## Background
Before and after thermal cycling, droplets cling to the walls and caps of 0.2 ml PCR tubes. Labs that work with 12-tube strips need a small mains-powered centrifuge beside the cycler that throws those droplets down in a few seconds.

## Goals
- Take one to four capped 12-tube strips at a time.
- Give at least 700 g at the tip of every tube.
- Need no settings. Once loaded, one hand movement starts a run.
- Open and close with less than 10 N, and stay open unaided for loading.
- Never drive the rotor with the lid open. The rotor rests within 5 s of opening, and the user can see that it has stopped.
- Survive one full strip loaded without a partner, and stay in place on the bench.
- Let the user lift the rotor out for cleaning without tools.

## Constraints
- Strips: pitch 9 mm, 99 mm between end centres. Tubes: 6.0 mm at the shoulder, 7 mm rim, 20 mm below the rim.
- Closed size at most 170 mm wide, 240 mm deep and 130 mm high, without the mains plug. Mass at most 1.2 kg with its cord.
- 100 to 240 V, 50 to 60 Hz, through a standard IEC 60320 C13 cord.
- Room at 4 to 40 °C. Wiped with water and 70% ethanol. If all 48 tubes leak, nothing may reach the electrics.
- A tube that comes loose at speed stays inside.
- 5,000 a year, by a small maker of laboratory instruments. Works cost below €50. One person assembles each unit by hand at a bench, with nothing larger than a hand press.

# The design

## Straight strips on a turning rotor

A strip is stiff and 99 mm between end centres, so the main question is how it lies to the axis. I lay the four strips as chords across an upright axis, two on each of two wings sloping at 45°. The rotor is 109 × 41 mm. Rows on a wing are 7.6 mm apart, which leaves 0.6 mm between 7 mm rims.

The worst tube is in the middle of an inner row, with its tip at 24.7 mm radius. 700 g there needs 5,040 rpm. I set 5,500 rpm: (576 rad/s)² × 0.0247 m = 830 g, and still 750 g if the speed is 5% low. End tubes of the outer rows see about 1,950 g. The price of chords is that much of the force on an end tube acts along the row, so its liquid gathers at one side of the tip.

## The strip without a partner

A full strip weighs 4.8 g, half of it liquid. In an outer row its mass lies about 22 mm out: 0.0048 × 0.022 × 576² = 35 N, turning with the rotor. This load decides the layout and the mounting.

| Question | Option | What the sums say | Result |
|---|---|---|---|
| Strips | along a horizontal drum | Equal force on all tubes, but even at 700 g a lone strip pulls with about 20 N, at least 54 mm out on the shaft: 20 × 54 / 1.19 mm³ = 900 MPa in a 2.3 mm shaft | loses |
| | chords, upright axis | 17 mm lever, 500 MPa | chosen |
| Mounting | rigid, held by weight | At 0.7 friction, 35 N needs 5 kg | loses to the 1.2 kg limit |
| | soft, with a weight on the drive | About 0.5 N of side force reaches the case (estimate) | chosen |
| Drive | brushless, speed controlled | Holds speed better, dearer | loses on cost |
| | brushed, trimmed voltage | Speed set once per unit | chosen |
| Open lid | lock until at rest | Safer, needs an actuator and rest sensing | lost on cost, wrongly: a hand can reach the rotor |
| | cut and brake | One changeover switch does both | chosen, but not enough alone |

## A soft, heavy drive

The motor hangs in a drawn steel cup, clamped with a 210 g weight on three 10 × 15 mm rubber mounts at 23 mm radius. The suspended mass is about 360 g, so the lone strip shifts it by 4.8 × 22 / 360 = 0.3 mm; without the weight it would be 0.7 mm. Rocking adds to this, to an estimated 1 mm at the rotor. I estimate the critical speeds at 1,200 and 2,450 rpm, under half the running speed.

The bowl radius is 61.7 mm at its floor and grows with draft, which leaves 3.5 mm beside the tube tips.

A brass hub is pressed on the shaft. Its cone, 20° a side, centres the rotor and two flats 6 mm apart drive it. A hand-turned knob on an M4 × 0.5 stud holds the rotor down. A rotor set across the flats rides 4.2 mm high, above the 3.7 mm of exposed thread, so the knob cannot start.

## One lid movement starts, another stops

Shutting the lid pushes a plunger 2.85 mm onto a changeover switch, which feeds the motor. Opening it returns the switch, which shorts the motor so that it brakes as a generator.

The switch makes 0.7 mm above the shut position and the hook catches 0.3 mm above it. In between, the motor runs with the lid unlatched. The barbs' 24° ramp therefore runs right to their edge, so a lid let go there is pushed back open.

The latch spring gives 11 N, 3.7 mm below the button's pivot. A finger presses 12.5 mm in front of it: 11 × 3.7 / 12.5 = 3.3 N, rising to about 5 N. Two torsion springs give 59 N mm with the lid shut and 38 N mm open, against an estimated 45 and 29 N mm of lid weight.

## Liquid above, mains below

All 48 tubes hold 9.6 ml. A 2.5 mm raised ring round the motor opening lets the bowl floor hold about 14 ml. A rubber cover seals the edge of the opening, but its collar leaves 2.2 mm open round the hub. The rotor's 13 mm socket ends above that 14.4 mm hole, so liquid creeping down it can drip into the motor; the socket needs a skirt that overhangs the collar. The hinge slots drip into a tray, which drains through a pipe in the base past the supply. A roof covers the lid switch. The supply stands at the rear, partly under the bowl, since lying beside the bowl it would exceed the 170 mm width limit, and a partition runs between its mains end and the 12 V board.

## Pieces and how they are made

At 5,000 a year moulds pay for the shaped plastic pieces, and half of these moulds open without slides.

| Piece | Material | Process and what it asks |
|---|---|---|
| Base, housing | ABS V0 | injection moulding; 2 and 2.5 mm walls, draft, slides only for rear cut-outs and button window |
| Hinge keeper, latch carrier | ABS V0 | injection moulding, straight pull |
| Lid | PC | injection moulding; slides for hinge eyes and barbs |
| Rotor | PC | injection moulding; two flats in each slanting hole avoid slides |
| Release button, plunger | acetal | injection moulding |
| Motor cover | EPDM | rubber moulding; even wall |
| Hub | brass C360 | turning, milled flats |
| Rotor knob | aluminium 6061-T6 | turning, anodised |
| Motor plate | galvanised steel DX51D | stamping; holes pierced after drawing |
| Drive weight | sintered steel | pressing and sintering; straight walls |
| Lid springs | spring steel | wire bending |
| Latch and plunger springs | stainless steel 304 | coiling |
| Drive board | FR4 | circuit board |

Bought: a 12 V brushed motor run near 7.8 V, a 30 W open-frame supply, fused C14 inlet, rocker, microswitch, rubber mounts, hinge pins, feet and screws.

## Order of assembly

1. Screw mounts, supply and board into the base, and lay the weight on the mounts.
2. Press the hub on the motor shaft, screw the motor into its plate, solder on its lead, and nut the plate down over the weight. Fit the earth screw, inlet, rocker and the other leads in the base.
3. Fit plunger and switch to the latch carrier.
4. Put latch spring, button and carrier into the housing, then lid, lid springs, pins, keeper and motor cover. Set the switch against the latched lid.
5. Plug in the lid switch lead, lower the housing on the base and drive four screws from below. Add feet, rotor and knob, and trim the speed.

## Check against the brief

| Target | Verdict |
|---|---|
| One to four strips, 9 mm pitch | 48 holes of 6.2 mm for 6.0 mm tubes; whether the moulded pitch keeps within that play over 99 mm is to be measured. An odd strip runs best with a filled partner opposite; without one, see the lone strip |
| 700 g at every tip | met at the set speed: 830 g at the worst tube; speed hold to be tested |
| No settings, one movement | met: shutting the lid |
| Under 10 N | opening met, 3.3 to 5 N; closing estimated at 7.5 N, to be tested |
| Stays open | met by the sums: 38 against 29 N mm |
| No drive with lid open | not met: power only in the last 0.7 mm, but a thin tool pushed into the latch slot could still work the switch; see the weak spots |
| Rest within 5 s | to be tested; estimate 2 to 3 s |
| Rotor visible | met: clear lid |
| Lone full strip, staying in place | both to be tested, including run-up through the critical speeds; shaft strength open, see below |
| Rotor out without tools | met, once the strips are out |
| 170 × 240 × 130 mm | met: 146 × 210 × 110 mm, over button and rocker |
| 1.2 kg | not shown: about 1 kg without cord, which leaves some 0.2 kg for one; a cord must be chosen and weighed with the machine |
| Mains and C13 cord | met by supply and inlet |
| 4 to 40 °C, wiping | to be tested |
| 48 leaking tubes | not met yet: bowl holds 14 ml, but the gap round the hub needs the skirt; sealing then to be tested |
| Loose tube contained | to be tested; 0.4 g at 34 m/s carries 0.23 J |
| Below €50 | not costed, and the lid lock and its sensing will add to it; served by the brushed motor and the rotor mould without slides |
| Hand assembly | met: screws, snaps, a few soldered leads and one press fit |

Weak spots still in the model below, to be cured and the cure tested before release:
- The lid is not locked during run-down, so a hand can reach a turning rotor. Pressing the tab must cut and brake the motor, and a lock must hold the lid until the rotor rests.
- The switch senses the lid, not the hook, so a lid held down unlatched can run the motor, and so can a tool in the latch slot. The motor must get power only once the lock has gripped the lid.

One lock has to cure both. Still to be worked out are its bolt and actuator and their room at the front of the case, a tab that signals a stop without drawing the hook while the rotor turns, how rest and the bolt's grip are sensed out of a tool's reach, and how the lid is freed after a power cut.

Also open:
- Nothing detects imbalance. The lone strip puts up to 500 MPa into the shaft, and the brief wants that survived. The motor's maker must give the shaft's yield strength; if it is too low, the motor needs a thicker shaft.
- A longer single tube leaning in an end hole comes within 2 mm of the bowl. Its clearance on a rocking rotor must be worked out, or the instructions must bar single tubes.

design.py (build123d, millimetres) builds the pieces and their assembly, and ends with product, the parts list, where each made piece names the folder of its shop programs. Its other words: bodies: what moves as one, the first standing still; joins: how the copies of a body hold; joints: a tree, each at 0 in the pose drawn; after: joints that move first; holds_by: the pair that keeps a setting, or hand, or load; flexible: thin and springy; stops: copies that meet at the end of a range; followers: pushed along until they touch; springs: their two ends; order: each copy with the way it comes from, and how far; show: about six seconds of the product at work; comes_out: pulls right out; along: threaded on before the wire is fixed; prop: only held or worked on; yearly: how many are made in a year; spec: the ratings, loads, sizes and flows of such a product; turn: leaves its place by turning; harnesses: wires and cables with their ends, holds and runs, cut to length. Part 1 of 2:

FILE: design.py
"""Mini centrifuge for four 12-tube PCR strips: shutting the lid starts it, the front tab opens and brakes it."""
from functools import cache
from math import cos, radians, sin, tan

from build123d import *


UP = (Align.CENTER, Align.CENTER, Align.MIN)
DOWN = (Align.CENTER, Align.CENTER, Align.MAX)
DRAFT, RIB_DRAFT = 1.5, 0.6
REACH = 170  # cutting forms reach this far out, well past the case

# Case: the rotor's axis is z. Stations along the seam: x, y, lean of the housing, lean of the base
REAR_Y, REAR_LEAN = 123, 4.5
STATIONS = [(0, -77, 2.5, 16), (24, -76, 4.5, 20), (46, -71, 9, 28), (62, -58, 10, 32), (70.5, -36, 6, 28),
            (72.5, -8, 4, 18), (70.5, 22, 5, 9), (68, 55, 9, 5), (68, 88, 9, 4.5), (69, REAR_Y, 9, REAR_LEAN)]
SEAM_FRONT, SEAM_REAR = (-35, 15), (85, 58)  # y, z at the ends of the seam's sweep
WALL, BASE_WALL, RIB = 2.5, 2, 1.6
LIP_IN, LIP_T, LIP_H, LIP_PLAY = 1.45, 1.15, 2, 0.15
FOOT_D, FOOT_H = 12, 6
FEET = [(-32, -50), (32, -50), (-40, 110), (40, 110)]
FLOOR_Z = FOOT_H + BASE_WALL
DECK_R, DECK_APEX = 920, (121, 86.2)  # y, z
HUMP_R, HUMP_TOP, HUMP_TILT, HUMP_EDGE = 99, (78, 107), 2.5, 4
SCOOP_R, SCOOP_Y, SCOOP_LEAN, SCOOP_BLEND, DECK_EDGE = 120, -44.5, 8, 4, 1.5
BOWL_R, BOWL_Z, BOWL_BLEND = 61.7, 43, 6  # radius at the floor
RING_R, RING_H, WELL_R = 40, 2.5, 31

# Screws and their bosses
SCREW, CASE_SCREW, SWITCH_SCREW, PILOT = 2.9, 3.5, 2, 0.8
CASE_POSTS = [(-42, -32, 28), (42, -32, 28), (-54, 107, 62), (54, 107, 62)]  # x, y, z where post and boss meet
POST_BORE = 7.4
VENTS, VENT_L, VENT_W, VENT_PITCH = 7, 30, 2, 6
FLOOR_DRAINS, FLOOR_DRAIN_D = [(0, -58), (-38, -8), (38, -8)], 4

# Hinge
HINGE_Y, HINGE_Z, LID_OPEN = 85, 97.5, 53
ARM_X, ARM_T, ARM_LOW, ARM_NOSE = 15.4, 2.3, 91.6, 42
SLOT_W, SLOT_Z, SLOT_END = 6, 91, 91
HINGE_PIN_D, HINGE_PIN_L, PIN_PLAY = 3, 14, 0.2
SADDLE_X = (-8.7, 3.5)  # from the middle of each arm
TAIL_L, TAIL_R, TAIL_ANGLE, TAIL_BLEND = 16.5, 2, 27, 12  # is the stop when open
COIL_WIRE, COIL_R, COIL_PITCH, COIL_TURNS, COIL_X = 0.6, 2.15, 0.65, 8, -7.1
FIXED_LEG, FIXED_LEG_ANGLE, LID_LEG, LID_LEG_ANGLE = 12, 10, 17.3, 78
COIL_SWEEP = 360 * COIL_TURNS + FIXED_LEG_ANGLE - LID_LEG_ANGLE
KEEPER_Z, KEEPER_T, KEEPER_SCREWS, TAIL_PLAY = 88, 2, [(-34, 87), (34, 87)], 0.3
TRAY_X, TRAY_D, TRAY_Z, TRAY_FALL = (-58, 43), 33, (73.6, 81.5), 1.5  # under both hinge slots
DRAIN_AT, DRAIN_Z, DRAIN_BORE, SPOUT_D, SPOUT_BORE, SPOUT_Z = (-52, HINGE_Y), 69, 9, 7.4, 5, 65

# Lid, as it lies when shut
LID_T, LID_LEAN, LID_EDGE, LID_CORNER, LID_LAND = 2.2, 37, 6, 7.5, 0.8  # the front stands steep enough to clear the loaded rotor
LID_RIM = [(0, -74.3), (22, -71.7), (42.5, -63), (57, -49), (65.5, -31), (68.3, -8), (66.5, 20), (63, 50), (60, 100)]
CROWN_ALONG, CROWN_ACROSS, CROWN_APEX = 520, 160, (93, 110.5)
LID_BACK_R, LID_BACK_Y, LID_BACK_LEAN = 97, -15, 10
LID_GAP, HUMP_GAP = 0.6, 2.5  # over the hump, and before its face
RELIEF_X, RELIEF_Y, RELIEF_D, RELIEF_Z = 72, 72, 40, (100, 80)  # blunts the rear corners, where the sides run out over the hump
THUMB_W, THUMB_Y = 16, -69.4
STRIKER_W, PRONG_W, PRONG_R = 16.5, 5.7, 2.5
BARB_Y, BARB_Z, BARB, STRIKER_TIP = -67.6, 60.9, 1.3, 58  # the ramp runs up to the barb's edge, so the hook throws an unlatched lid back

# Latch
LATCH_SLOT_W, LATCH_SLOT_Y = 19, (-70.8, -65.3)
WINDOW_W, WINDOW_Z, PAD_Y = 21.2, (47.2, 64), -64.8
PIVOT_Y, PIVOT_Z, RELEASE = -68.5, 55, 18
BUTTON_W, BUTTON_Y, BUTTON_Z, BUTTON_T = 19, -76, (49, 62.9), 1.8
LEDGE_W, LEDGE_OUT, LEDGE_Z, LEDGE_R = 15.5, 7, 60, 4
CHEEK_T, CHEEK_R, HOOK_PLAY, OVERTRAVEL, TAB_W = 2, 2.5, 0.2, 0.3, 2.4
TRUNNION_D, BEARING_W, BEARING_D, BEARING_Z = 2.8, 2, 6, (54.7, 57.7)  # split bearings: the housing above, the carrier below
SPRING_D, SPRING_WIRE, SPRING_Z, PEG_D, PEG_L = 4.5, 0.6, 51.3, 2.9, 2
BEARING_X = WINDOW_W / 2 - BEARING_W
CHEEK_X = BEARING_X - PIN_PLAY - CHEEK_T
SPRING_L = PAD_Y - BUTTON_Y - BUTTON_T

# Latch carrier and interlock
CARRIER_Z, CARRIER_T, CARRIER_X, CARRIER_Y, CARRIER_SCREWS = 34.5, 2.5, (-19.5, 29), (-64.6, -54), [(-15, -58.5), (15, -58.5)]
ROOF_Z, CUP_Z, CUP_D, TIE_SLOT = (36, 38), 46.3, 7.2, (24, -59.5)
PLUNGER_AT, PLUNGER_D, COLLAR_D, COLLAR_Z, CLIP_GROOVE, CLIP_T = (4.2, -67.8), 3, 4.6, (44, 46), 2.3, 0.6
RETURN_D, RETURN_WIRE, RETURN_L = 4.2, 0.3, COLLAR_Z[0] - ROOF_Z[1]
SWITCH_AT, SWITCH_WALL_T, SWITCH_SET = (-3, -63.6, 23), 1.8, 1.5  # on the middle of its wall; slots set it up or down by this much
SWITCH_T, SWITCH_PITCH, LEVER_AT = 6.4, 9.5, (-8.6, 7.6)
SWITCH_PINS = {"COM": -8, "NO": 0.8, "NC": 8}
LEVER_FREE, LEVER_SHUT = 11.3, 8.45  # it switches at 9.15, just before the hook snaps over the barbs, and bottoms at 8.3
STROKE = LEVER_FREE - LEVER_SHUT

# Drive: motor and weight stand on three soft mounts, so that the rotor runs well above its critical speeds
MOTOR_Z, MOTOR_D, MOTOR_L, MOTOR_BOSS, MOTOR_SCREW_X, MOTOR_TAB_X = 53, 27.7, 37.8, 10, 8, 9
SHAFT_D, SHAFT_L, SHAFT_PRESS = 2.3, 12, 0.02
PLATE_R, PLATE_T, BELL_R, PUNCH_R, BOSS_HOLE, MOTOR_HOLE, STUD_HOLE = 28, 1.5, 15.5, 2.5, 10.1, 2.8, 4.4
WEIGHT_R, WEIGHT_Z, SHELF_T, RING_T, EAR_X, EAR_W, EARTH_X = 38, 22, 4, 5, 52, 30, 45
MOUNT_R, MOUNT_Z, MOUNT_ANGLES, DOWN_STOP = 23, 18.5, (30, 150, 270), 1.5
BUFFER_D, BUFFER_H, BUFFER_PLATE, STUD, STUD_PITCH, STUD_L = 10, 15, 1, 4, 0.7, 10
NUT_FLATS, NUT_H, SEAT_D, SEAT_T = 7, 3.2, 11.5, 3
MOUNTS = [(MOUNT_R * cos(radians(a)), MOUNT_R * sin(radians(a))) for a in MOUNT_ANGLES]
SHELF_Z = MOUNT_Z + BUFFER_H
HUB_Z, HUB_D, HUB_PILOT, BREAK = 56, 10, 1.7, 0.3
CONE_H, CONE_ANGLE, CONE_FLATS, CONE_GAP = 4.2, 20, 6, 0.3  # higher than the knob's reach: it finds no thread on a rotor that sits off the flats
THREAD, THREAD_PITCH, THREAD_OUT, TAP_DEPTH, TAP_DRILL_DEPTH, ROTOR_HOLE = 4, 0.5, 3.7, 4.45, 5.2, 4.3

# Motor cover: a rubber boot whose groove grips and seals the edge of the well
COVER_T, COVER_R, COVER_Z = 2, 32.8, 48
SQUEEZE, BEAD, BEAD_H = 0.35, 1.2, 2.2
TURRET_R, TURRET_Z, COVER_HOLE, COLLAR_H = (23.5, 20.8), (57.5, 59.8), 14.4, 1.5

# Rotor, for 0.2 ml PCR tubes (shoulder 6.0, rim 7) at the standard pitch of 9
ROTOR_Z, ROTOR_TURN = 69, -29.5
ROTOR_L, ROTOR_T, TROUGH, WING, WING_ANGLE, WING_CORNER, ROTOR_PLAY = 109, 2, 12, 17.8, 45, 3, 0.15
WING_T = 3  # holes this deep keep the end tubes from leaning out to the bowl
ROWS, TUBES, PITCH, TUBE_HOLE, LEAD_IN = (5.8, 13.4), 12, 9, 6.2, 0.2  # rows stand far enough apart for standard rims
HOLE_FLAT, HOLE_CORNER, HOLE_DRAW = 3, 0.7, 0.1  # two flats in each slanting hole let the mould open straight
TUBE_D, TUBE_L, TUBE_CONE, TUBE_TIP, RIM_D, RIM_T, CAP_D, CAP_H = 6, 20, 11, 2.7, 7, 1, 5.8, 3.2
KNOB_D, KNOB_H = 8, 6
SOCKET_D, SOCKET_H = 13, CONE_H + CONE_GAP
HUB_L, CONE_Z, HUB_BORE_L = ROTOR_Z + THREAD_OUT - HUB_Z, ROTOR_Z - ROTOR_T - SOCKET_H - HUB_Z, MOTOR_Z + SHAFT_L - HUB_Z

# Electrics
BOARD_Z, BOARD_T = 15, 1.6
SUPPLY_AT, SUPPLY_SIZE, SUPPLY_HOLES = (-17, 78), (50.8, 76.2), [(x, y) for x in (-22.25, 22.25) for y in (-34.95, 34.95)]
HEADER_Y, HEADER_H = 34.6, 7
BOARD_AT, BOARD_SIZE, BOARD_HOLES, BOARD_HOLE = (35, 58), (44, 62), [(x, y) for x in (-18, 18) for y in (-18, 27)], 3.2
TRIM_AT, TRIM_HOLE = (11, 19.5), 3.2  # the reverse-mount speed trimmer is set from below, through base and board
INLET_AT, INLET_CUT = (27, 31), (27.5, 32)  # x, z; IEC 60320 C14 with fuse
ROCKER_AT, ROCKER_CUT = (-22, 47), (19.2, 13)
BOARD_SCREWS = [(x + dx, y + dy) for (x, y), holes in ((SUPPLY_AT, SUPPLY_HOLES), (BOARD_AT, BOARD_HOLES)) for dx, dy in holes]
PARTITION_X, PARTITION_Y, PARTITION_Z = 10.7, 64, 47  # between the mains supply and the 12 V board
GRIPS = {"live": (PARTITION_X, 73, 42, 2.4), "neutral": (PARTITION_X, 68, 42, 2.4),  # notches that pinch a lead: x, y, z, width
         "earth": (60, 62, 34, 2.2), "switch": (61, 21, 16, 3.8)}


def slope(degrees):
    return tan(radians(degrees))


def block(x, y, w, d, z0, z1, draft=RIB_DRAFT):
    """A rib, pad or pocket that is w x d at z0 and widens toward z1."""
    grow = 2 * abs(z1 - z0) * slope(draft)
    with BuildPart() as form:
        for z, more in ((z0, 0), (z1, grow)):
            with BuildSketch(Plane((x, y, z))):
                Rectangle(w + more, d + more)
        loft(ruled=True)
    return form.part


def post(x, y, d, z0, z1, draft=RIB_DRAFT):
    """A boss or bore that is d across at z0 and widens toward z1."""
    with BuildPart() as form:
        with Locations(Plane((x, y, z0), z_dir=(0, 0, z1 - z0))):
            Cone(d / 2, d / 2 + abs(z1 - z0) * slope(draft), abs(z1 - z0), align=UP)
    return form.part


def pilot_hole(x, y, screw, mouth, floor):
    return post(x, y, PILOT * screw, mouth, floor, -RIB_DRAFT)


def turned(*points):
    """A body of revolution about z; a third number rounds that corner."""
    with BuildPart() as form:
        with BuildSketch(Plane.XZ) as section:
            Polygon(*[p[:2] for p in points], align=None)
            for r, z, radius in (p for p in points if len(p) > 2):
                fillet(section.vertices().sort_by_distance((r, z))[0], radius)
        revolve(axis=Axis.Z)
    return form.part


def seam_z(y):
    t = min(max((y - SEAM_FRONT[0]) / (SEAM_REAR[0] - SEAM_FRONT[0]), 0), 1)
    return SEAM_FRONT[1] + (SEAM_REAR[1] - SEAM_FRONT[1]) * t * t * (3 - 2 * t)


def deck_z(y):
    return DECK_APEX[1] - DECK_R + (DECK_R**2 - (y - DECK_APEX[0]) ** 2) ** 0.5


def skirt(half, inset, z0, z1):
    """A round-nosed body with a flat back. Its wall passes through each (x, y, z) of the half outline and leans in by its angle."""
    rows = [(-x, *rest) for x, *rest in half[:0:-1]] + half
    spots = [Vector(row[:2]) for row in rows]
    inward = [Vector(1, -1), *(Vector(0, 0, 1).cross(b - a).normalized() for a, b in zip(spots, spots[2:])), Vector(-1, -1)]
    runs = [sum((b - a).length for a, b in zip(spots[:k], spots[1:])) for k in range(len(spots))]
    outlines = []
    for level in (z0, z1):
        points = [Vector(x, y, level) + way * (inset + (level - z) * slope(lean)) for (x, y, z, lean), way in zip(rows, inward)]
        outlines.append(Wire([Edge.make_spline(points, parameters=runs), Edge.make_line(points[-1], points[0])]))
    return Solid.make_loft(outlines, ruled=True)


def cornered(form, inset):
    return form.fillet(HUMP_EDGE - inset, form.edges().filter_by(lambda e: e.bounding_box().size.Z > 1))


def lip_wall(inset, lean):
    return cornered(skirt([(x, y, seam_z(y), lean) for x, y, *_ in STATIONS], inset, 0, 70), inset)


def base_form(inset):
    return cornered(skirt([(x, y, seam_z(y), -lean) for x, y, _, lean in STATIONS], inset, FOOT_H + inset, 68), inset)


def below_seam(lift=0):
    (y0, z0), (y1, z1) = SEAM_FRONT, SEAM_REAR
    with BuildPart() as form:
        with BuildSketch(Plane.YZ.shift_origin((0, 0, lift))):
            with BuildLine():
                Bezier(SEAM_FRONT, (y0 + (y1 - y0) / 3, z0), (y1 - (y1 - y0) / 3, z1), SEAM_REAR)
                Polyline(SEAM_REAR, (REACH, z1), (REACH, -REACH), (-REACH, -REACH), (-REACH, z0), SEAM_FRONT)
            make_face()
        extrude(amount=REACH, both=True)
    return form.part


def hump(inset):
    with BuildPart() as form:
        with Locations(Pos(0, *HUMP_TOP) * Rot(-HUMP_TILT, 0, 0) * Pos(0, 0, -HUMP_R)):
            Cylinder(HUMP_R - inset, 3 * REACH, rotation=(90, 0, 0))
    return form.part


def scoop(deeper, wider):
    """The room over the deck and before the hump's face."""
    with BuildPart() as form:
        add(post(0, SCOOP_Y, 2 * (SCOOP_R + wider - SLOT_Z * slope(SCOOP_LEAN)), 0, REACH, SCOOP_LEAN).rotate(Axis((0, SCOOP_Y, 0), (0, 0, 1)), -90))
        with Locations((0, DECK_APEX[0], DECK_APEX[1] - DECK_R)):
            Cylinder(DECK_R - deeper, 2 * REACH, rotation=(0, 90, 0), mode=Mode.SUBTRACT)
        fillet(form.faces().filter_by(GeomType.CYLINDER).edges(), SCOOP_BLEND + wider)
    return form.part


@cache
def housing_form(inset):
    """The housing as a solid body, or the room inside it."""
    with BuildPart() as form:
        add(skirt([(x, y, seam_z(y), lean) for x, y, lean, _ in STATIONS], inset, FOOT_H - inset, 120))
        add(hump(inset), mode=Mode.INTERSECT)
        fillet(form.edges() - form.faces().sort_by(Axis.Z)[0].edges(), HUMP_EDGE - inset)
        add(scoop(inset, inset), mode=Mode.SUBTRACT)
        if inset < DECK_EDGE / 2:
            fillet(form.edges(Select.NEW), DECK_EDGE - inset)
    return form.part


def bowl(outset):
    """The rotor's chamber; a raised ring in its floor keeps spills from the motor."""
    r, z, ring = BOWL_R + outset, BOWL_Z - outset, RING_R - outset * slope(22.5)
    return turned((0, z + RING_H), (ring, z + RING_H), (ring + RING_H, z), (r, z, BOWL_BLEND + outset),
                  (r + (SLOT_Z - z) * slope(DRAFT), SLOT_Z), (0, SLOT_Z))


def saddle(x, y, z, pin, length):
    """A seat for a pin along x, open downward."""
    r = (pin + PIN_PLAY) / 2
    with BuildPart() as form:
        with BuildSketch(Plane((x, y, z), (0, 1, 0), (1, 0, 0))):
            Circle(r)
            Polygon((r, 0), (-r, 0), (-r - 10 * slope(RIB_DRAFT), -10), (r + 10 * slope(RIB_DRAFT), -10), align=None)
        extrude(amount=length / 2, both=True)
    return form.part


def window(depth):
    """The button's window, from the spring's pad forward."""
    return Plane.XZ * block(0, sum(WINDOW_Z) / 2, WINDOW_W, WINDOW_Z[1] - WINDOW_Z[0], -PAD_Y, depth - PAD_Y)


def bearing_cap(side):
    """The upper half of a trunnion's bearing, in the corner of the latch box."""
    return Plane.XZ * block(side * WINDOW_W / 2, sum(BEARING_Z) / 2, 2 * BEARING_W - 0.1, BEARING_Z[1] - BEARING_Z[0], BEARING_D / 2 - PIVOT_Y, -PAD_Y - 0.5)


def hinge_slot(x):
    return block(x, SLOT_END - 12, SLOT_W - 0.3, 24, SLOT_Z, HUMP_TOP[1] + 2)


def latch_slot():
    return block(0, sum(LATCH_SLOT_Y) / 2, LATCH_SLOT_W, LATCH_SLOT_Y[1] - LATCH_SLOT_Y[0], WINDOW_Z[1] - 1, WINDOW_Z[1] + 6)


def make_housing():
    stop_y = HINGE_Y - TAIL_L * sin(radians(LID_OPEN - TAIL_ANGLE)) - TAIL_R
    leg_z = HINGE_Z + (COIL_R + COIL_WIRE / 2) / cos(radians(FIXED_LEG_ANGLE)) - 9 * slope(FIXED_LEG_ANGLE)
    bosses = [*[(x, y, z, BOWL_Z if y < 0 else HINGE_Z, CASE_SCREW) for x, y, z in CASE_POSTS],
              *[(x, y, CARRIER_Z, BOWL_Z + BOWL_BLEND, SCREW) for x, y in CARRIER_SCREWS],
              *[(x, y, KEEPER_Z, HUMP_TOP[1], SCREW) for x, y in KEEPER_SCREWS]]
    with BuildPart() as inside:
        add(bowl(WALL))
        for x, y, z0, z1, screw in bosses:
            with BuildPart():
                add(post(x, y, 2.1 * screw, z0, z1))
                add(pilot_hole(x, y, screw, z0, z1), mode=Mode.SUBTRACT)
        add(block(0, PIVOT_Y, WINDOW_W + 2 * RIB + 0.4, 14, WINDOW_Z[0] + 0.6, WINDOW_Z[1] + 6))  # latch box
        for x in (-ARM_X, ARM_X):
            for dx in SADDLE_X:
                add(block(x + dx, HINGE_Y - 1, RIB, 26, KEEPER_Z, HUMP_TOP[1]))
            add(block(x + sum(SADDLE_X) / 2, HINGE_Y + 10, SADDLE_X[1] - SADDLE_X[0], 2, leg_z, HUMP_TOP[1]))  # takes the spring's leg
            add(block(x, stop_y - 1, SLOT_W - 1, 2, HINGE_Z - TAIL_L, KEEPER_Z))  # lid stop
        add(housing_form(WALL / 2), mode=Mode.INTERSECT)
    with BuildPart() as housing:
        add(housing_form(0))
        add(housing_form(WALL), mode=Mode.SUBTRACT)
        add(below_seam(), mode=Mode.SUBTRACT)
        add(lip_wall(LIP_IN - LIP_PLAY, 1) & below_seam(LIP_H + 2 * LIP_PLAY), mode=Mode.SUBTRACT)
        add(inside.part)
        add([bowl(0), post(0, 0, 2 * WELL_R, BOWL_Z + RING_H, BOWL_Z - WALL)], mode=Mode.SUBTRACT)
        add([window(15), latch_slot()], mode=Mode.SUBTRACT)
        add([bearing_cap(side) - saddle(0, PIVOT_Y, PIVOT_Z, TRUNNION_D, WINDOW_W + 1) for side in (-1, 1)])
        add(Plane.XZ * post(0, SPRING_Z, PEG_D, PEG_L - PAD_Y, -PAD_Y, 3))
        for x in (-ARM_X, ARM_X):
            add([hinge_slot(x), saddle(x + sum(SADDLE_X) / 2, HINGE_Y, HINGE_Z, HINGE_PIN_D, HINGE_PIN_L + 2)], mode=Mode.SUBTRACT)
    return housing.part


def on_rear(x, z):
    """A place on the outside of the base's rear wall, its z pointing out."""
    return Pos(x, REAR_Y - (SEAM_REAR[1] - z) * slope(REAR_LEAN), z) * Rot(-90 - REAR_LEAN, 0, 180)


def rear_cutouts(out):
    return [Plane.XZ * block(*at, *size, 2 * BASE_WALL - on_rear(*at).position.Y, -REAR_Y - out)
            for at, size in ((INLET_AT, INLET_CUT), (ROCKER_AT, ROCKER_CUT))]


def post_wells(wider=0):
    """The hollows under the case's posts, and the bore of the pipe that drains the hinge's tray through the floor."""
    return [*[post(x, y, POST_BORE + 2 * wider, z - BASE_WALL + wider, 0) for x, y, z in CASE_POSTS], post(*DRAIN_AT, DRAIN_BORE + 2 * wider, DRAIN_Z, 0, 1)]


def make_base():
    with BuildPart() as base:
        add(base_form(0))
        fillet(base.faces().sort_by(Axis.Z)[0].edges(), 1.5)
        add(below_seam(), mode=Mode.INTERSECT)
        with BuildPart():  # lip
            add(lip_wall(LIP_IN, 1) & below_seam(LIP_H))
            add(below_seam(-1), mode=Mode.SUBTRACT)
        add(base_form(BASE_WALL) & lip_wall(LIP_IN + LIP_T, -1), mode=Mode.SUBTRACT)
        for x, y, z in CASE_POSTS:
            add(post(x, y, POST_BORE + 2 * RIB, z, FLOOR_Z))
            add(post(x, y, CASE_SCREW + 0.4, z, FLOOR_Z), mode=Mode.SUBTRACT)
        for angle, (x, y) in zip(MOUNT_ANGLES, MOUNTS):
            add(post(x, y, SEAT_D, MOUNT_Z, FLOOR_Z))
            add(post(x, y, STUD_HOLE, MOUNT_Z, FLOOR_Z), mode=Mode.SUBTRACT)
            with BuildSketch(Plane((x, y, MOUNT_Z - SEAT_T))):  # keeps the mount's nut from turning
                RegularPolygon(NUT_FLATS / 2 + 0.05, 6, major_radius=False)
            extrude(amount=-MOUNT_Z, taper=-RIB_DRAFT, mode=Mode.SUBTRACT)
            add(Rot(0, 0, angle) * block(WEIGHT_R - RING_T / 2, 0, 2 * RING_T, RIB, WEIGHT_Z - DOWN_STOP, FLOOR_Z))  # takes a push on the rotor
        add(post(*DRAIN_AT, DRAIN_BORE + 2 * RIB, DRAIN_Z, FLOOR_Z, 1))
        add(post_wells(), mode=Mode.SUBTRACT)
        for x, y in BOARD_SCREWS:
            add(post(x, y, 2.1 * SCREW, BOARD_Z, FLOOR_Z))
            add(pilot_hole(x, y, SCREW, BOARD_Z, FLOOR_Z - 0.5), mode=Mode.SUBTRACT)
        add(post(BOARD_AT[0] + TRIM_AT[0], BOARD_AT[1] + TRIM_AT[1], TRIM_HOLE, FOOT_H, FLOOR_Z, DRAFT), mode=Mode.SUBTRACT)
        add([post(x, y, FLOOR_DRAIN_D, FOOT_H, FLOOR_Z, DRAFT) for x, y in FLOOR_DRAINS], mode=Mode.SUBTRACT)
        with BuildPart():
            add(block(PARTITION_X, REAR_Y, 1.2, 2 * (REAR_Y - PARTITION_Y), PARTITION_Z, FLOOR_Z))
            add(block(2 * INLET_AT[0] - PARTITION_X, REAR_Y - 5, 1, 8, PARTITION_Z, FLOOR_Z))  # with the partition, takes the plug's push
            for x, y, z, width in (GRIPS["earth"], GRIPS["switch"]):
                add(block(x + 5, y, 13 + width, RIB, z + 5, FLOOR_Z))
            for x, y, z, width in GRIPS.values():
                add(block(x, y, width, width, z - width / 2, z + 6), mode=Mode.SUBTRACT)
            add(base_form(BASE_WALL / 2), mode=Mode.INTERSECT)
        add(rear_cutouts(1), mode=Mode.SUBTRACT)
        with BuildSketch(Plane((*SUPPLY_AT, FOOT_H))):
            with GridLocations(0, VENT_PITCH, 1, VENTS):
                SlotOverall(VENT_L, VENT_W)
        extrude(amount=BASE_WALL, mode=Mode.SUBTRACT)
    return base.part


@cache
def lid_form(inset):
    """The shut lid as a solid body, or the room inside it."""
    with BuildPart() as crown:
        with BuildSketch(Plane.XZ.offset(-CROWN_APEX[0])):
            with Locations((0, CROWN_APEX[1] - CROWN_ACROSS)):
                Circle(CROWN_ACROSS - inset)
        revolve(axis=Axis((0, CROWN_APEX[0], CROWN_APEX[1] - CROWN_ALONG), (1, 0, 0)), revolution_arc=25)
    with BuildPart() as form:
        add(skirt([(x, y, deck_z(y), LID_LEAN) for x, y in LID_RIM], inset / cos(radians(LID_LEAN)), 60 - inset, 115))
        add(post(0, LID_BACK_Y, 2 * (LID_BACK_R - inset - 30 * slope(LID_BACK_LEAN)), SLOT_Z + 30, 0, LID_BACK_LEAN), mode=Mode.INTERSECT)
        fillet(form.edges().filter_by(lambda e: e.bounding_box().size.Z > 1), LID_CORNER - inset)
        add(crown.part, mode=Mode.INTERSECT)
        fillet(form.faces().filter_by(GeomType.TORUS).edges(), LID_EDGE - inset)
    return form.part


@cache
def lid_seat():
    """What the shut lid stands on or clears: the deck and the hump."""
    with BuildPart() as form:
        add(hump(-LID_GAP))
        add([post(side * RELIEF_X, RELIEF_Y, RELIEF_D, *RELIEF_Z, SCOOP_LEAN) for side in (-1, 1)])
        Box(2 * REACH, 2 * REACH, 2 * (DECK_APEX[1] + 1))
        add(scoop(0, -HUMP_GAP), mode=Mode.SUBTRACT)
    return form.part


def thumb_recess(inset):
    return block(0, THUMB_Y - 5, THUMB_W + 2 * inset, 10 + 2 * inset, deck_z(THUMB_Y) + LID_T - 1.5 * inset, HUMP_TOP[1], DRAFT)


def make_lid():
    hinge = Vector(HINGE_Y, HINGE_Z)
    tail = hinge + Vector(0, -TAIL_L).rotate(Axis.Z, TAIL_ANGLE)
    across, throat = Vector(1, 0).rotate(Axis.Z, TAIL_ANGLE), (HINGE_Y - 1.5, ARM_LOW)
    with BuildPart() as arm:
        with BuildSketch(Plane.YZ) as outline:
            with BuildLine():
                Polyline((ARM_NOSE, 106), (76, 108), hinge + (4, 3), hinge + (8.5, -4.8), tail + across * TAIL_R)
                SagittaArc(tail + across * TAIL_R, tail - across * TAIL_R, TAIL_R)
                Polyline(tail - across * TAIL_R, throat, (ARM_NOSE + 18, ARM_LOW))
                TangentArc((ARM_NOSE + 18, ARM_LOW), (ARM_NOSE, 106), tangent=(-1, 0))
            make_face()
            fillet(outline.vertices().sort_by_distance(throat)[0], TAIL_BLEND)
        extrude(amount=ARM_T, both=True)
        add(block(0, HINGE_Y, ARM_T, REACH, HINGE_Z - TAIL_L - TAIL_R, CROWN_APEX[1]), mode=Mode.INTERSECT)
        with Locations((0, HINGE_Y, HINGE_Z)):
            Cylinder((HINGE_PIN_D + PIN_PLAY) / 2, 2 * ARM_T, rotation=(0, 90, 0), mode=Mode.SUBTRACT)
    with BuildPart() as striker:
        add(block(0, BARB_Y, STRIKER_W, REACH, STRIKER_TIP, HINGE_Z))
        fillet(striker.faces().sort_by(Axis.Z)[0].edges().filter_by(Axis.Y), PRONG_R)
        root = deck_z(THUMB_Y) + 1
        with BuildSketch(Plane.YZ):
            Polygon((THUMB_Y, root), (BARB_Y, BARB_Z), (BARB_Y - BARB, BARB_Z),
                    (BARB_Y, STRIKER_TIP), (BARB_Y + 2.2, STRIKER_TIP), (BARB_Y + 2.4, root + 9), align=None)
        extrude(amount=STRIKER_W, both=True, mode=Mode.INTERSECT)
        add(block(0, BARB_Y, STRIKER_W - 2 * PRONG_W, REACH, STRIKER_TIP, HINGE_Z, -RIB_DRAFT), mode=Mode.SUBTRACT)
    with BuildPart() as lid:
        add(lid_form(0) - thumb_recess(0))
        add(lid_form(LID_T) - thumb_recess(LID_T), mode=Mode.SUBTRACT)
        add(lid_seat(), mode=Mode.SUBTRACT)
        add(skirt([(x, y, deck_z(y), 1) for x, y in LID_RIM], LID_LAND, 60, 115), mode=Mode.INTERSECT)
        with Locations((-ARM_X, 0), (ARM_X, 0)):
            add(arm.part)
        add(striker.part)
    return lid.part


def make_lid_spring():
    with BuildPart() as spring:
        with BuildLine():
            coil = Helix(COIL_PITCH, COIL_PITCH * COIL_SWEEP / 360, COIL_R)
            leg = Line((COIL_R, -FIXED_LEG), coil @ 0)
            Line(coil @ 1, coil @ 1 + Vector(0, LID_LEG).rotate(Axis.Z, COIL_SWEEP))
        with BuildSketch(Plane(leg @ 0, z_dir=leg % 0)):
            Circle(COIL_WIRE / 2)
        sweep(is_frenet=True)
    return spring.part


def tray_form(inset):
    """The keeper's tray as a solid body, or the room inside it; its floor falls to the spout."""
    with BuildPart() as form:
        add(block(sum(TRAY_X) / 2, HINGE_Y, TRAY_X[1] - TRAY_X[0] - 2 * inset, TRAY_D - 2 * inset, DRAIN_Z, TRAY_Z[1] + inset, DRAFT))
        fillet(form.edges().filter_by(lambda e: e.bounding_box().size.Z > 1), 2 * KEEPER_T - inset)
        split(bisect_by=Plane(Pos(*DRAIN_AT, TRAY_Z[0] + inset) * Rot(0, -TRAY_FALL, 0)))
    return form.part


def keeper_wells(wider=0):
    return [post(x, y, POST_BORE + 2 * wider, KEEPER_Z - KEEPER_T + wider, DRAIN_Z) for x, y in KEEPER_SCREWS]


def make_hinge_keeper():
    """Shuts the hinge pins into their saddles, and catches what runs in at the hinge slots"""
    seat, low = HINGE_Z - (HINGE_PIN_D + PIN_PLAY) / 2, TRAY_Z[0]
    with BuildPart() as keeper:
        for middle in (sum(SADDLE_X) / 2 - ARM_X, sum(SADDLE_X) / 2 + ARM_X):
            for side in (-1, 1):  # a tongue under each end of the pin, and a lug beyond it
                add(block(middle + side * (HINGE_PIN_L / 2 + 0.4), HINGE_Y, 3.6, HINGE_PIN_D - 0.3, seat + 2.5, low))
            add(block(middle, HINGE_Y, HINGE_PIN_L + 0.8, 2 * HINGE_PIN_D, seat, seat + 3), mode=Mode.SUBTRACT)
        for side in (-1, 1):  # guide the lid's tails
            add(block(side * (ARM_X - ARM_T / 2 - TAIL_PLAY - RIB / 2 - 0.1), HINGE_Y + 1, RIB, 14, KEEPER_Z - 0.5, low))
        add([post(x, y, POST_BORE + 2 * RIB, KEEPER_Z, low) for x, y in KEEPER_SCREWS])
        split(bisect_by=Plane(Pos(*DRAIN_AT, low + KEEPER_T / 2) * Rot(0, -TRAY_FALL, 0)))
        add([tray_form(0) - tray_form(KEEPER_T), post(*DRAIN_AT, SPOUT_D, SPOUT_Z, low + KEEPER_T / 2)])
        add([*keeper_wells(), post(*DRAIN_AT, SPOUT_BORE, SPOUT_Z, KEEPER_Z)], mode=Mode.SUBTRACT)
        with Locations(*KEEPER_SCREWS):
            Hole(SCREW / 2 + 0.15)
    return keeper.part


def make_release_button():
    """A rocker: pressing its ledge down draws its hook forward, off the lid's barbs."""
    back, (low, top) = BUTTON_Y + BUTTON_T, BUTTON_Z
    hook_y, hook_z = BARB_Y - HOOK_PLAY, BARB_Z + OVERTRAVEL
    with BuildPart() as button:
        with BuildSketch(Plane.XZ.offset(-back)):
            with Locations((0, (low + top) / 2)):
                RectangleRounded(BUTTON_W, top - low, 0.8)
        extrude(amount=BUTTON_T)
        fillet(button.faces().sort_by(Axis.Y)[0].edges(), 0.5)
        with BuildPart() as ledge:
            add(Plane.XZ * block(0, LEDGE_Z + BUTTON_T / 2, LEDGE_W, BUTTON_T, LEDGE_OUT - BUTTON_Y, -BUTTON_Y, DRAFT))
            fillet(ledge.faces().sort_by(Axis.Y)[0].edges().filter_by(Axis.Z), LEDGE_R)
            fillet(ledge.edges() - ledge.faces().sort_by(Axis.Y)[-1].edges(), 0.6)
        with BuildSketch(Plane.YZ):  # hook with its lead-in
            Polygon((back, hook_z - 0.1), (hook_y, hook_z), (hook_y - 0.1, hook_z + 0.4), (hook_y - 0.9, top - 0.1), (back, top), align=None)
        extrude(amount=STRIKER_W / 2, both=True)
        add(Plane.XZ * block(0, (hook_z + top) / 2, TAB_W, 1.3, -PAD_Y, -back))  # rests against the housing
        add(Plane.XZ * post(0, SPRING_Z, PEG_D, -back - PEG_L, -back, 3))
        with BuildPart() as cheeks:
            add(Plane.XZ * block(CHEEK_X + CHEEK_T / 2, PIVOT_Z, CHEEK_T, 2 * CHEEK_R, -PIVOT_Y - CHEEK_R, -back))
            fillet(cheeks.faces().sort_by(Axis.Y)[-1].edges().filter_by(Axis.X), CHEEK_R - 0.2)
            add(Plane.YZ * post(PIVOT_Y, PIVOT_Z, TRUNNION_D, WINDOW_W / 2 - PIN_PLAY, CHEEK_X + 1))
            mirror(about=Plane.YZ)
    return button.part


def coil_spring(d, wire, length):
    with BuildPart() as spring:
        Cylinder(d / 2, length, align=UP)
        Hole(d / 2 - wire)
    return spring.part


def make_latch_spring():
    return coil_spring(SPRING_D, SPRING_WIRE, SPRING_L)


def make_plunger_spring():
    return coil_spring(RETURN_D, RETURN_WIRE, RETURN_L)


def make_latch_carrier():
    """Shuts the button's bearings from below, guides the plunger, and carries the lid switch under its roof"""
    (left, right), (front, back), (switch_x, wall_y, switch_z) = CARRIER_X, CARRIER_Y, SWITCH_AT
    eaves, foot = PLUNGER_AT[1] - CUP_D / 2 - 0.6, switch_z - SWITCH_SET - SWITCH_SCREW
    with BuildPart() as carrier:
        with BuildSketch(Plane.XY.offset(CARRIER_Z)):
            with Locations(((left + right) / 2, (front + back) / 2)):
                RectangleRounded(right - left, back - front, 2)
            with Locations(*CARRIER_SCREWS):
                Circle(SCREW / 2 + 0.15, mode=Mode.SUBTRACT)
            with Locations(TIE_SLOT):
                SlotOverall(5, 2, mode=Mode.SUBTRACT)
        extrude(amount=-CARRIER_T)
        add(block(0, wall_y, WINDOW_W, SWITCH_WALL_T - 0.1, foot, CARRIER_Z - CARRIER_T))
        for side in (-1, 1):
            add(block(switch_x + side * SWITCH_PITCH / 2, wall_y, SWITCH_SCREW + 0.1, 4, switch_z + SWITCH_SET + SWITCH_SCREW / 2, foot), mode=Mode.SUBTRACT)
        with BuildSketch(Plane.YZ):
            Polygon((front, CARRIER_Z), (front + CARRIER_T, CARRIER_Z), (front + CARRIER_T - 0.1, ROOF_Z[1]), (eaves, ROOF_Z[1]),
                    (eaves, ROOF_Z[0]), (front - 0.1, ROOF_Z[0]), align=None)
        extrude(amount=WINDOW_W / 2 + 0.5, both=True)
        for side in (-1, 1):
            add(block(side * (BEARING_X + BEARING_W / 2), PIVOT_Y, BEARING_W - 0.3, BEARING_D, BEARING_Z[0] - 0.1, ROOF_Z[1]))
        add(block(0, PIVOT_Y, WINDOW_W - BEARING_W, RIB, CUP_Z, ROOF_Z[1]))
        add(post(*PLUNGER_AT, CUP_D, CUP_Z, ROOF_Z[1]))
        add([post(*PLUNGER_AT, COLLAR_D + 0.1, ROOF_Z[1], CUP_Z), post(*PLUNGER_AT, PLUNGER_D + PIN_PLAY, *ROOF_Z)], mode=Mode.SUBTRACT)
        with Locations((0, PIVOT_Y, PIVOT_Z)):
            Cylinder((TRUNNION_D + PIN_PLAY) / 2, 2 * WINDOW_W, rotation=(0, 90, 0), mode=Mode.SUBTRACT)
    return carrier.part


def make_switch_plunger():
    """Carries the push of the striker's tip down to the lid switch"""
    low, top, r = SWITCH_AT[2] + LEVER_FREE, STRIKER_TIP + STROKE, PLUNGER_D / 2
    groove = (ROOF_Z[0] - CLIP_T - 0.05, ROOF_Z[0])
    return turned((0, low), (r, low), (r, groove[0]), *[(CLIP_GROOVE / 2, z) for z in groove], (r, groove[1]),
                  (r, COLLAR_Z[0]), *[(COLLAR_D / 2, z) for z in COLLAR_Z], (r, COLLAR_Z[1]), (r, top, BREAK), (0, top))


def on_wing(turn, row):
    """The middle of a row on a wing's upper face, its z along the tubes."""
    return Rot(0, 0, turn) * Pos(TROUGH / 2, 0, 0) * Rot(0, -WING_ANGLE, 0) * Pos(row, 0, 0)


def row_mouth(turn, row):
    """Where a row's holes meet their lead-ins."""
    return on_wing(turn, row) * Pos(0, 0, -LEAD_IN - row * slope(RIB_DRAFT))


def tube_hole():
    """The flats draw upward on the side that the cavity forms, and downward on the core's."""
    reach = 1.5 * WING_T
    inner, outer = (block(side * reach / 2, 0, reach, TUBE_HOLE - HOLE_DRAW / 2, side * reach, -side * reach) for side in (-1, 1))
    with BuildSketch() as section:
        Circle(TUBE_HOLE / 2)
        RectangleRounded(HOLE_FLAT + 2 * HOLE_CORNER, TUBE_HOLE + HOLE_DRAW, HOLE_CORNER)
    with BuildPart() as hole:
        extrude(section.sketch, amount=-WING_T - LEAD_IN)
        add(Pos(0, 0, (LEAD_IN - WING_T) / 2) * Rot(0, WING_ANGLE, 0) * (inner + outer), mode=Mode.INTERSECT)
        with BuildSketch(Plane.XY.offset(2 * LEAD_IN), mode=Mode.PRIVATE) as mouth:
            add(section.sketch)
            scale(by=1 + 4 * LEAD_IN * slope(50) / TUBE_HOLE)
        loft([section.sketch, mouth.sketch], ruled=True)
    return hole.part


def make_rotor():
    tip, hole = on_wing(0, WING), tube_hole()
    half = [(TROUGH / 2 + WING_T / sin(radians(WING_ANGLE)) - ROTOR_T / slope(WING_ANGLE), -ROTOR_T),
            *[(p.X, p.Z) for p in ((tip * Pos(0, 0, -z)).position for z in (WING_T, WING * slope(RIB_DRAFT)))], (TROUGH / 2, 0)]
    with BuildPart() as rotor:
        with BuildSketch(Plane.XZ) as section:
            Polygon(*half, *[(-x, z) for x, z in half[::-1]], align=None)
            fillet(section.vertices().sort_by(Axis.Y)[:4], ROTOR_T)
        extrude(amount=ROTOR_L, both=True)
        add(block(0, 0, ROTOR_L, ROTOR_L, WING, -ROTOR_T), mode=Mode.INTERSECT)
        fillet(rotor.edges().filter_by(lambda e: e.length < WING_T).sort_by(Axis.Z)[-4:], WING_CORNER)
        with Locations(*[row_mouth(turn, row) for turn in (0, 180) for row in ROWS]):
            with GridLocations(0, PITCH, 1, TUBES):
                add(hole, mode=Mode.SUBTRACT)
        add(post(0, 0, SOCKET_D, -ROTOR_T - SOCKET_H, -ROTOR_T, DRAFT))  # socket for the hub
        with BuildPart(mode=Mode.SUBTRACT):
            add(post(0, 0, HUB_D, -ROTOR_T - SOCKET_H, -ROTOR_T, -CONE_ANGLE))
            add(block(0, 0, CONE_FLATS + ROTOR_PLAY, SOCKET_D, -ROTOR_T, -ROTOR_T - SOCKET_H), mode=Mode.INTERSECT)
        Hole(ROTOR_HOLE / 2)
    return rotor.part


def make_rotor_knob():
    """A finely knurled cap nut that draws the rotor onto the hub's cone."""
    with BuildPart() as knob:
        Cylinder(KNOB_D / 2, KNOB_H, align=UP)
        chamfer(knob.edges().sort_by(Axis.Z)[-1], BREAK)
        Cylinder((THREAD - THREAD_PITCH) / 2, TAP_DRILL_DEPTH, align=UP, mode=Mode.SUBTRACT)
        Cylinder(THREAD / 2, TAP_DEPTH, align=UP, mode=Mode.SUBTRACT)  # M4 x 0.5
    return knob.part


def make_hub():
    """Pressed on the motor shaft down to the floor of its bore. Its cone centres the rotor and its flats drive it"""
    top, small = CONE_Z + CONE_H, HUB_D / 2 - CONE_H * slope(CONE_ANGLE)
    with BuildPart() as hub:
        add(turned((0, 0), (HUB_D / 2, 0), (HUB_D / 2, CONE_Z), (small, top), (THREAD / 2, top), (THREAD / 2, HUB_L), (0, HUB_L)))
        chamfer(hub.edges().sort_by(Axis.Z)[-1], BREAK)
        with Locations((0, 0, CONE_Z - 2 * CONE_GAP)):
            with GridLocations(CONE_FLATS + HUB_D, 0, 2, 1):
                Box(HUB_D, HUB_D, HUB_L, align=UP, mode=Mode.SUBTRACT)
        Cylinder((SHAFT_D - SHAFT_PRESS) / 2, HUB_BORE_L, align=UP, mode=Mode.SUBTRACT)
        Cylinder(HUB_PILOT / 2, HUB_BORE_L + 0.6, align=UP, mode=Mode.SUBTRACT)
    return hub.part


def make_motor_cover():
    hole, (foot, shoulder), (eaves, peak) = COVER_HOLE / 2, TURRET_R, TURRET_Z
    lip, groove, low, inner = BOWL_Z + RING_H - SQUEEZE, WELL_R + SQUEEZE, BOWL_Z - BEAD_H, WELL_R + SQUEEZE - COVER_T
    return turned((hole, peak + COLLAR_H, 0.5), (hole + COVER_T, peak + COLLAR_H, 0.5), (hole + COVER_T, peak, 0.5), (shoulder, eaves, 5), (foot, COVER_Z, 2),
                  (COVER_R, COVER_Z, 2), (COVER_R, lip), (groove, lip), (groove, BOWL_Z), (WELL_R + BEAD, BOWL_Z), (WELL_R + BEAD, BOWL_Z - 0.6),
                  (WELL_R - SQUEEZE, low), (inner, low), (inner, COVER_Z - COVER_T, 1), (foot - 0.75 * COVER_T, COVER_Z - COVER_T, 2 + COVER_T),
                  (shoulder - 0.8 * COVER_T, eaves - 0.85 * COVER_T, 5 - COVER_T), (hole + COVER_T, peak - COVER_T), (hole, peak - COVER_T))


def cup_form(outset, reach):
    """All that lies under one face of the motor plate."""
    r, top, flange = BELL_R + outset, MOTOR_Z + outset, SHELF_Z + SHELF_T + outset
    return turned((0, top), (r, top, PUNCH_R + outset), (r, flange, 2 * PLATE_T - outset), (reach, flange), (reach, 0), (0, 0))


def make_motor_plate():
    """A drawn cup in which the motor hangs"""
    with BuildPart() as plate:
        add(cup_form(PLATE_T, PLATE_R))
        add(cup_form(0, REACH), mode=Mode.SUBTRACT)
        Hole(BOSS_HOLE / 2)
        with GridLocations(2 * MOTOR_SCREW_X, 0, 2, 1):
            Hole(MOTOR_HOLE / 2)
        with Locations(*MOUNTS):
            Hole(STUD_HOLE / 2)
    return plate.part


def make_drive_weight():
    """Clamped under the motor plate; its mass keeps the swing of an unevenly loaded rotor small"""
    with BuildPart() as weight:
        with BuildSketch(Plane.XY.offset(WEIGHT_Z)):
            RectangleRounded(2 * EAR_X, EAR_W, RING_T)
        extrude(amount=RING_T)
        with Locations((0, 0, WEIGHT_Z)):
            Cylinder(WEIGHT_R, SHELF_Z + SHELF_T - WEIGHT_Z, align=UP)
            Cylinder(WEIGHT_R - RING_T, SHELF_Z - WEIGHT_Z, align=UP, mode=Mode.SUBTRACT)
        Hole(BELL_R)
        with Locations(*MOUNTS):
            Hole(STUD_HOLE / 2)
        with Locations((EARTH_X, 0)):
            Hole(STUD / 2)  # M4 for the earth screw
    return weight.part


def make_drive_board():
    with BuildPart() as board:
        with BuildSketch():
            Rectangle(*BOARD_SIZE)
            with Locations(*BOARD_HOLES):
                Circle(BOARD_HOLE / 2, mode=Mode.SUBTRACT)
            with Locations(TRIM_AT):
                Circle(TRIM_HOLE / 2, mode=Mode.SUBTRACT)
        extrude(amount=BOARD_T)
    return board.part


# Bought parts


def make_tube_strip():
    """Twelve capped 0.2 ml PCR tubes; z = 0 is under their rims."""
    r, tip, knee, skin = TUBE_D / 2, TUBE_TIP / 2, TUBE_CONE - TUBE_L, 0.35
    tube = turned((0, -TUBE_L), (tip, -TUBE_L, 1.2), (r, knee), (r, 0), (RIM_D / 2, 0), (RIM_D / 2, RIM_T),
                  (CAP_D / 2, RIM_T), (CAP_D / 2, RIM_T + CAP_H, 2), (0, RIM_T + CAP_H))
    with BuildPart() as strip:
        with Locations((0, 0, RIM_T / 2)):
            Box(3, TUBES * PITCH + 2, 2 * skin)
        with GridLocations(0, PITCH, 1, TUBES):
            add(tube)
    return strip.part


def make_motor():
    with BuildPart() as motor:
        Cylinder(MOTOR_D / 2, MOTOR_L, align=DOWN)
        fillet(motor.edges().filter_by(GeomType.CIRCLE), 0.9)
        with Locations((0, 0, 2)):
            Cylinder(MOTOR_BOSS / 2, MOTOR_L + 4.5, align=DOWN)  # both bearings
            Cylinder(SHAFT_D / 2 + 0.02, 5, align=DOWN, mode=Mode.SUBTRACT)
        with Locations((-MOTOR_TAB_X, 0, -MOTOR_L), (MOTOR_TAB_X, 0, -MOTOR_L)):
            Box(0.4, 2.8, 5, align=DOWN)
        with GridLocations(2 * MOTOR_SCREW_X, 0, 2, 1):
            Cylinder(1.25, 6, mode=Mode.SUBTRACT)
    return motor.part


def make_motor_shaft():
    with BuildPart() as shaft:
        with Locations((0, 0, SHAFT_L)):
            Cylinder(SHAFT_D / 2, SHAFT_L + 2.9, align=DOWN)
        chamfer(shaft.edges().sort_by(Axis.Z)[-1], 0.2)
    return shaft.part


def make_pin(d, length):
    with BuildPart() as pin:
        Cylinder(d / 2, length, align=UP)
        chamfer(pin.edges().filter_by(GeomType.CIRCLE), d / 10)
    return pin.part


def make_screw(d, length, pointed=True):
    head, high = (1.9 if pointed else 2) * d / 2, 0.83 * d
    tip, point = (0.1 * d, 0.8 * d) if pointed else (0.38 * d, 0.12 * d)
    with BuildPart() as screw:
        add(turned((0, -length), (tip, -length), (d / 2, point - length), (d / 2, 0), (head, 0), (head, high, 0.4 * d), (0, high)))
        with Locations(Pos(0, 0, high), Pos(0, 0, high) * Rot(0, 0, 90)):
            Box(d, d / 5, d, mode=Mode.SUBTRACT)
    return screw.part


def make_motor_screw():
    with BuildPart() as screw:
        add(turned((0, -4), (0.95, -4), (1.25, -3.7), (1.25, 0), (2.35, 0), (2.35, 0.4), (1.2, 1.4, 1), (0, 1.4)))
        with BuildSketch(Plane.XY.offset(1.4)):
            RegularPolygon(0.75, 6, major_radius=False)
        extrude(amount=-1, mode=Mode.SUBTRACT)
    return screw.part


def make_nut(d, flats, high):
    with BuildPart() as nut:
        with BuildSketch():
            RegularPolygon(flats / 2, 6, major_radius=False)
        extrude(amount=high)
        Hole(d / 2)
    return nut.part


def make_ring(bore, d, high):
    with BuildPart() as ring:
        Cylinder(d / 2, high, align=UP)
        Hole(bore / 2)
    return ring.part


def make_plunger_clip():
    with BuildPart() as clip:
        add(make_ring(CLIP_GROOVE, 6, CLIP_T))
        Box(6, 0.85 * CLIP_GROOVE, CLIP_T, align=(Align.MIN, Align.CENTER, Align.MIN), mode=Mode.SUBTRACT)
    return clip.part


def make_mount_stud():
    """One of the two steel ends that are bonded to a mount's rubber."""
    r, plate = STUD / 2, BUFFER_D / 2 - 0.3
    return turned((0, -STUD_L), (r - 0.5, -STUD_L), (r, 0.5 - STUD_L), (r, 0), (plate, 0), (plate, BUFFER_PLATE), (0, BUFFER_PLATE))


def make_mount_rubber():
    with BuildPart() as rubber:
        with Locations((0, 0, BUFFER_H / 2)):
            Cylinder(BUFFER_D / 2, BUFFER_H - 2 * BUFFER_PLATE)
    return rubber.part


def make_foot():
    return turned((0, -FOOT_H), (0.42 * FOOT_D, -FOOT_H, 1), (FOOT_D / 2, 0), (0, 0))

def make_lid_switch():
    with BuildPart() as switch:
        with Locations((0, 2.2)):
            Box(19.8, 10.2, SWITCH_T, align=UP)
        with GridLocations(SWITCH_PITCH, 0, 2, 1):
            Hole(1.18)
        with Locations((*LEVER_AT, SWITCH_T / 2)):
            Cylinder(0.65, 3.8, mode=Mode.SUBTRACT)
        with Locations(*[(x, -6.1, SWITCH_T / 2) for x in SWITCH_PINS.values()]):
            Box(0.5, 6.4, 3.2)
    return switch.part


def make_switch_lever():
    with BuildPart() as lever:
        with Locations(Pos(*LEVER_AT, SWITCH_T / 2) * Rot(0, 0, 12.5)):
            Cylinder(0.6, 3.6)
            Box(16, 0.3, 3.6, align=(Align.MIN, Align.CENTER, Align.CENTER))
    return lever.part


def make_power_supply():
    with BuildPart() as supply:
        Box(*SUPPLY_SIZE, BOARD_T, align=UP)
        with Locations(*SUPPLY_HOLES):
            Hole(BOARD_HOLE / 2)
        for x, y, *size in ((2, -7.6, 28, 15, 21), (2, -7.6, 15, 21, 23.4), (-10, 20.5, 12, 10, 16), (0, HEADER_Y, 12, 6, HEADER_H), (0, -HEADER_Y, 12, 6, HEADER_H)):
            with Locations((x, y, BOARD_T)):
                Box(*size, align=UP)  # transformer, choke, headers
        for x, y, r, high in ((10, 12, 6.5, 22), (8.6, -23.6, 4.2, 17), (-8.6, -23.6, 4.2, 17)):
            with Locations((x, y, BOARD_T)):
                Cylinder(r, high, align=UP)  # capacitors
    return supply.part


def make_mains_inlet():
    half = INLET_CUT[0] / 2
    with BuildPart() as inlet:
        with BuildSketch():
            RectangleRounded(31, 36, 2)
        extrude(amount=3)
        with BuildSketch():
            RectangleRounded(INLET_CUT[0] - 0.4, INLET_CUT[1] - 0.4, 2.3)
        extrude(amount=-24)
        with BuildSketch(Plane((0, 5, 3))):
            Polygon((-12.3, -8.3), (12.3, -8.3), (12.3, 3.3), (7.3, 8.3), (-7.3, 8.3), (-12.3, 3.3), align=None)
        extrude(amount=-16.5, mode=Mode.SUBTRACT)
        for x, y in ((-7, 3), (7, 3), (0, 7)):
            with Locations((x, y, -14)):
                Box(2, 4, 15.5, align=UP)
            with Locations((x, y, -24)):
                Box(0.8, 6.3, 16)
        with BuildSketch(Plane.XZ):  # snaps
            Polygon((half - 0.5, -2.1), (half - 0.5, -9), (half + 1, -2.1), align=None)
            mirror(about=Plane.YZ)
        extrude(amount=4, both=True)
        with BuildSketch(Plane((0, -10.2, 3))):  # fuse drawer
            Rectangle(24, 8)
            Rectangle(23, 7, mode=Mode.SUBTRACT)
        extrude(amount=-1.5, mode=Mode.SUBTRACT)
    return inlet.part


def make_power_switch():
    with BuildPart() as switch:
        Box(21, 15, 2, align=UP)
        fillet(switch.edges().filter_by(Axis.Z), 1)
        Box(18.9, 12.7, 12.5, align=DOWN)
        with BuildSketch(Plane.XZ):  # snaps
            Polygon((9.4, -1.6), (9.4, -8), (10.2, -2.9), align=None)
            mirror(about=Plane.YZ)
        extrude(amount=2.9, both=True)
        Box(16.9, 11.3, 9.2, mode=Mode.SUBTRACT)
        with Locations((0, 0, 1)):
            Cylinder(0.65, 12.2, rotation=(90, 0, 0), mode=Mode.SUBTRACT)
        with Locations((0, 0, -12.5), (7, 0, -12.5)):
            Box(0.8, 4.8, 7.5, align=DOWN)
    return switch.part


def make_power_rocker():
    with BuildPart() as rocker:
        with BuildSketch(Plane.XZ):
            Circle(8.3)
            Polygon((0, 1.3), (-8.3, 2.8), (-8.3, -2), (8.3, -2), (8.3, 2.8), align=None, mode=Mode.INTERSECT)
        extrude(amount=5.5, both=True)
        Cylinder(0.6, 12.1, rotation=(90, 0, 0))
    return rocker.part


ROTOR_AT = Pos(0, 0, ROTOR_Z) * Rot(0, 0, ROTOR_TURN)
HUB_AT = Pos(0, 0, HUB_Z) * Rot(0, 0, ROTOR_TURN)
STRIPS_AT = [ROTOR_AT * on_wing(turn, row) for row in ROWS for turn in (0, 180)]
LID_AT = Pos(0, HINGE_Y, HINGE_Z) * Rot(-LID_OPEN, 0, 0) * Pos(0, -HINGE_Y, -HINGE_Z)
COILS_AT = [Pos(x + COIL_X, HINGE_Y, HINGE_Z) * Rot(180 - FIXED_LEG_ANGLE, 90, 0) for x in (-ARM_X, ARM_X)]
FROM_BELOW, ALONG_X = Rot(180, 0, 0), Rot(0, 90, 0)
LID_SWITCH_AT = Pos(*SWITCH_AT) * Rot(90 + RIB_DRAFT, 0, 0) * Pos(0, 0, SWITCH_WALL_T / 2)
SWITCH_HOLES = [LID_SWITCH_AT * Pos(side * SWITCH_PITCH / 2, 0, 0) for side in (-1, 1)]
INLET, POWER_SWITCH = on_rear(*INLET_AT), on_rear(*ROCKER_AT)

if __name__ == "__main__":
    strip, lid_spring, hinge_pin, foot = make_tube_strip(), make_lid_spring(), make_pin(HINGE_PIN_D, HINGE_PIN_L), make_foot()
    screw, board_screw, case_screw = make_screw(SCREW, 9.5), make_screw(SCREW, 8), make_screw(CASE_SCREW, 13)
    switch_screw, switch_nut, motor_screw = make_screw(SWITCH_SCREW, 10, False), make_nut(SWITCH_SCREW, 4, 1.6), make_motor_screw()
    stud, rubber, mount_nut = make_mount_stud(), make_mount_rubber(), make_nut(STUD, NUT_FLATS, NUT_H)
    assembly = Compound(children=[
        make_base(),  # Base-1
        make_housing(),  # Housing-1
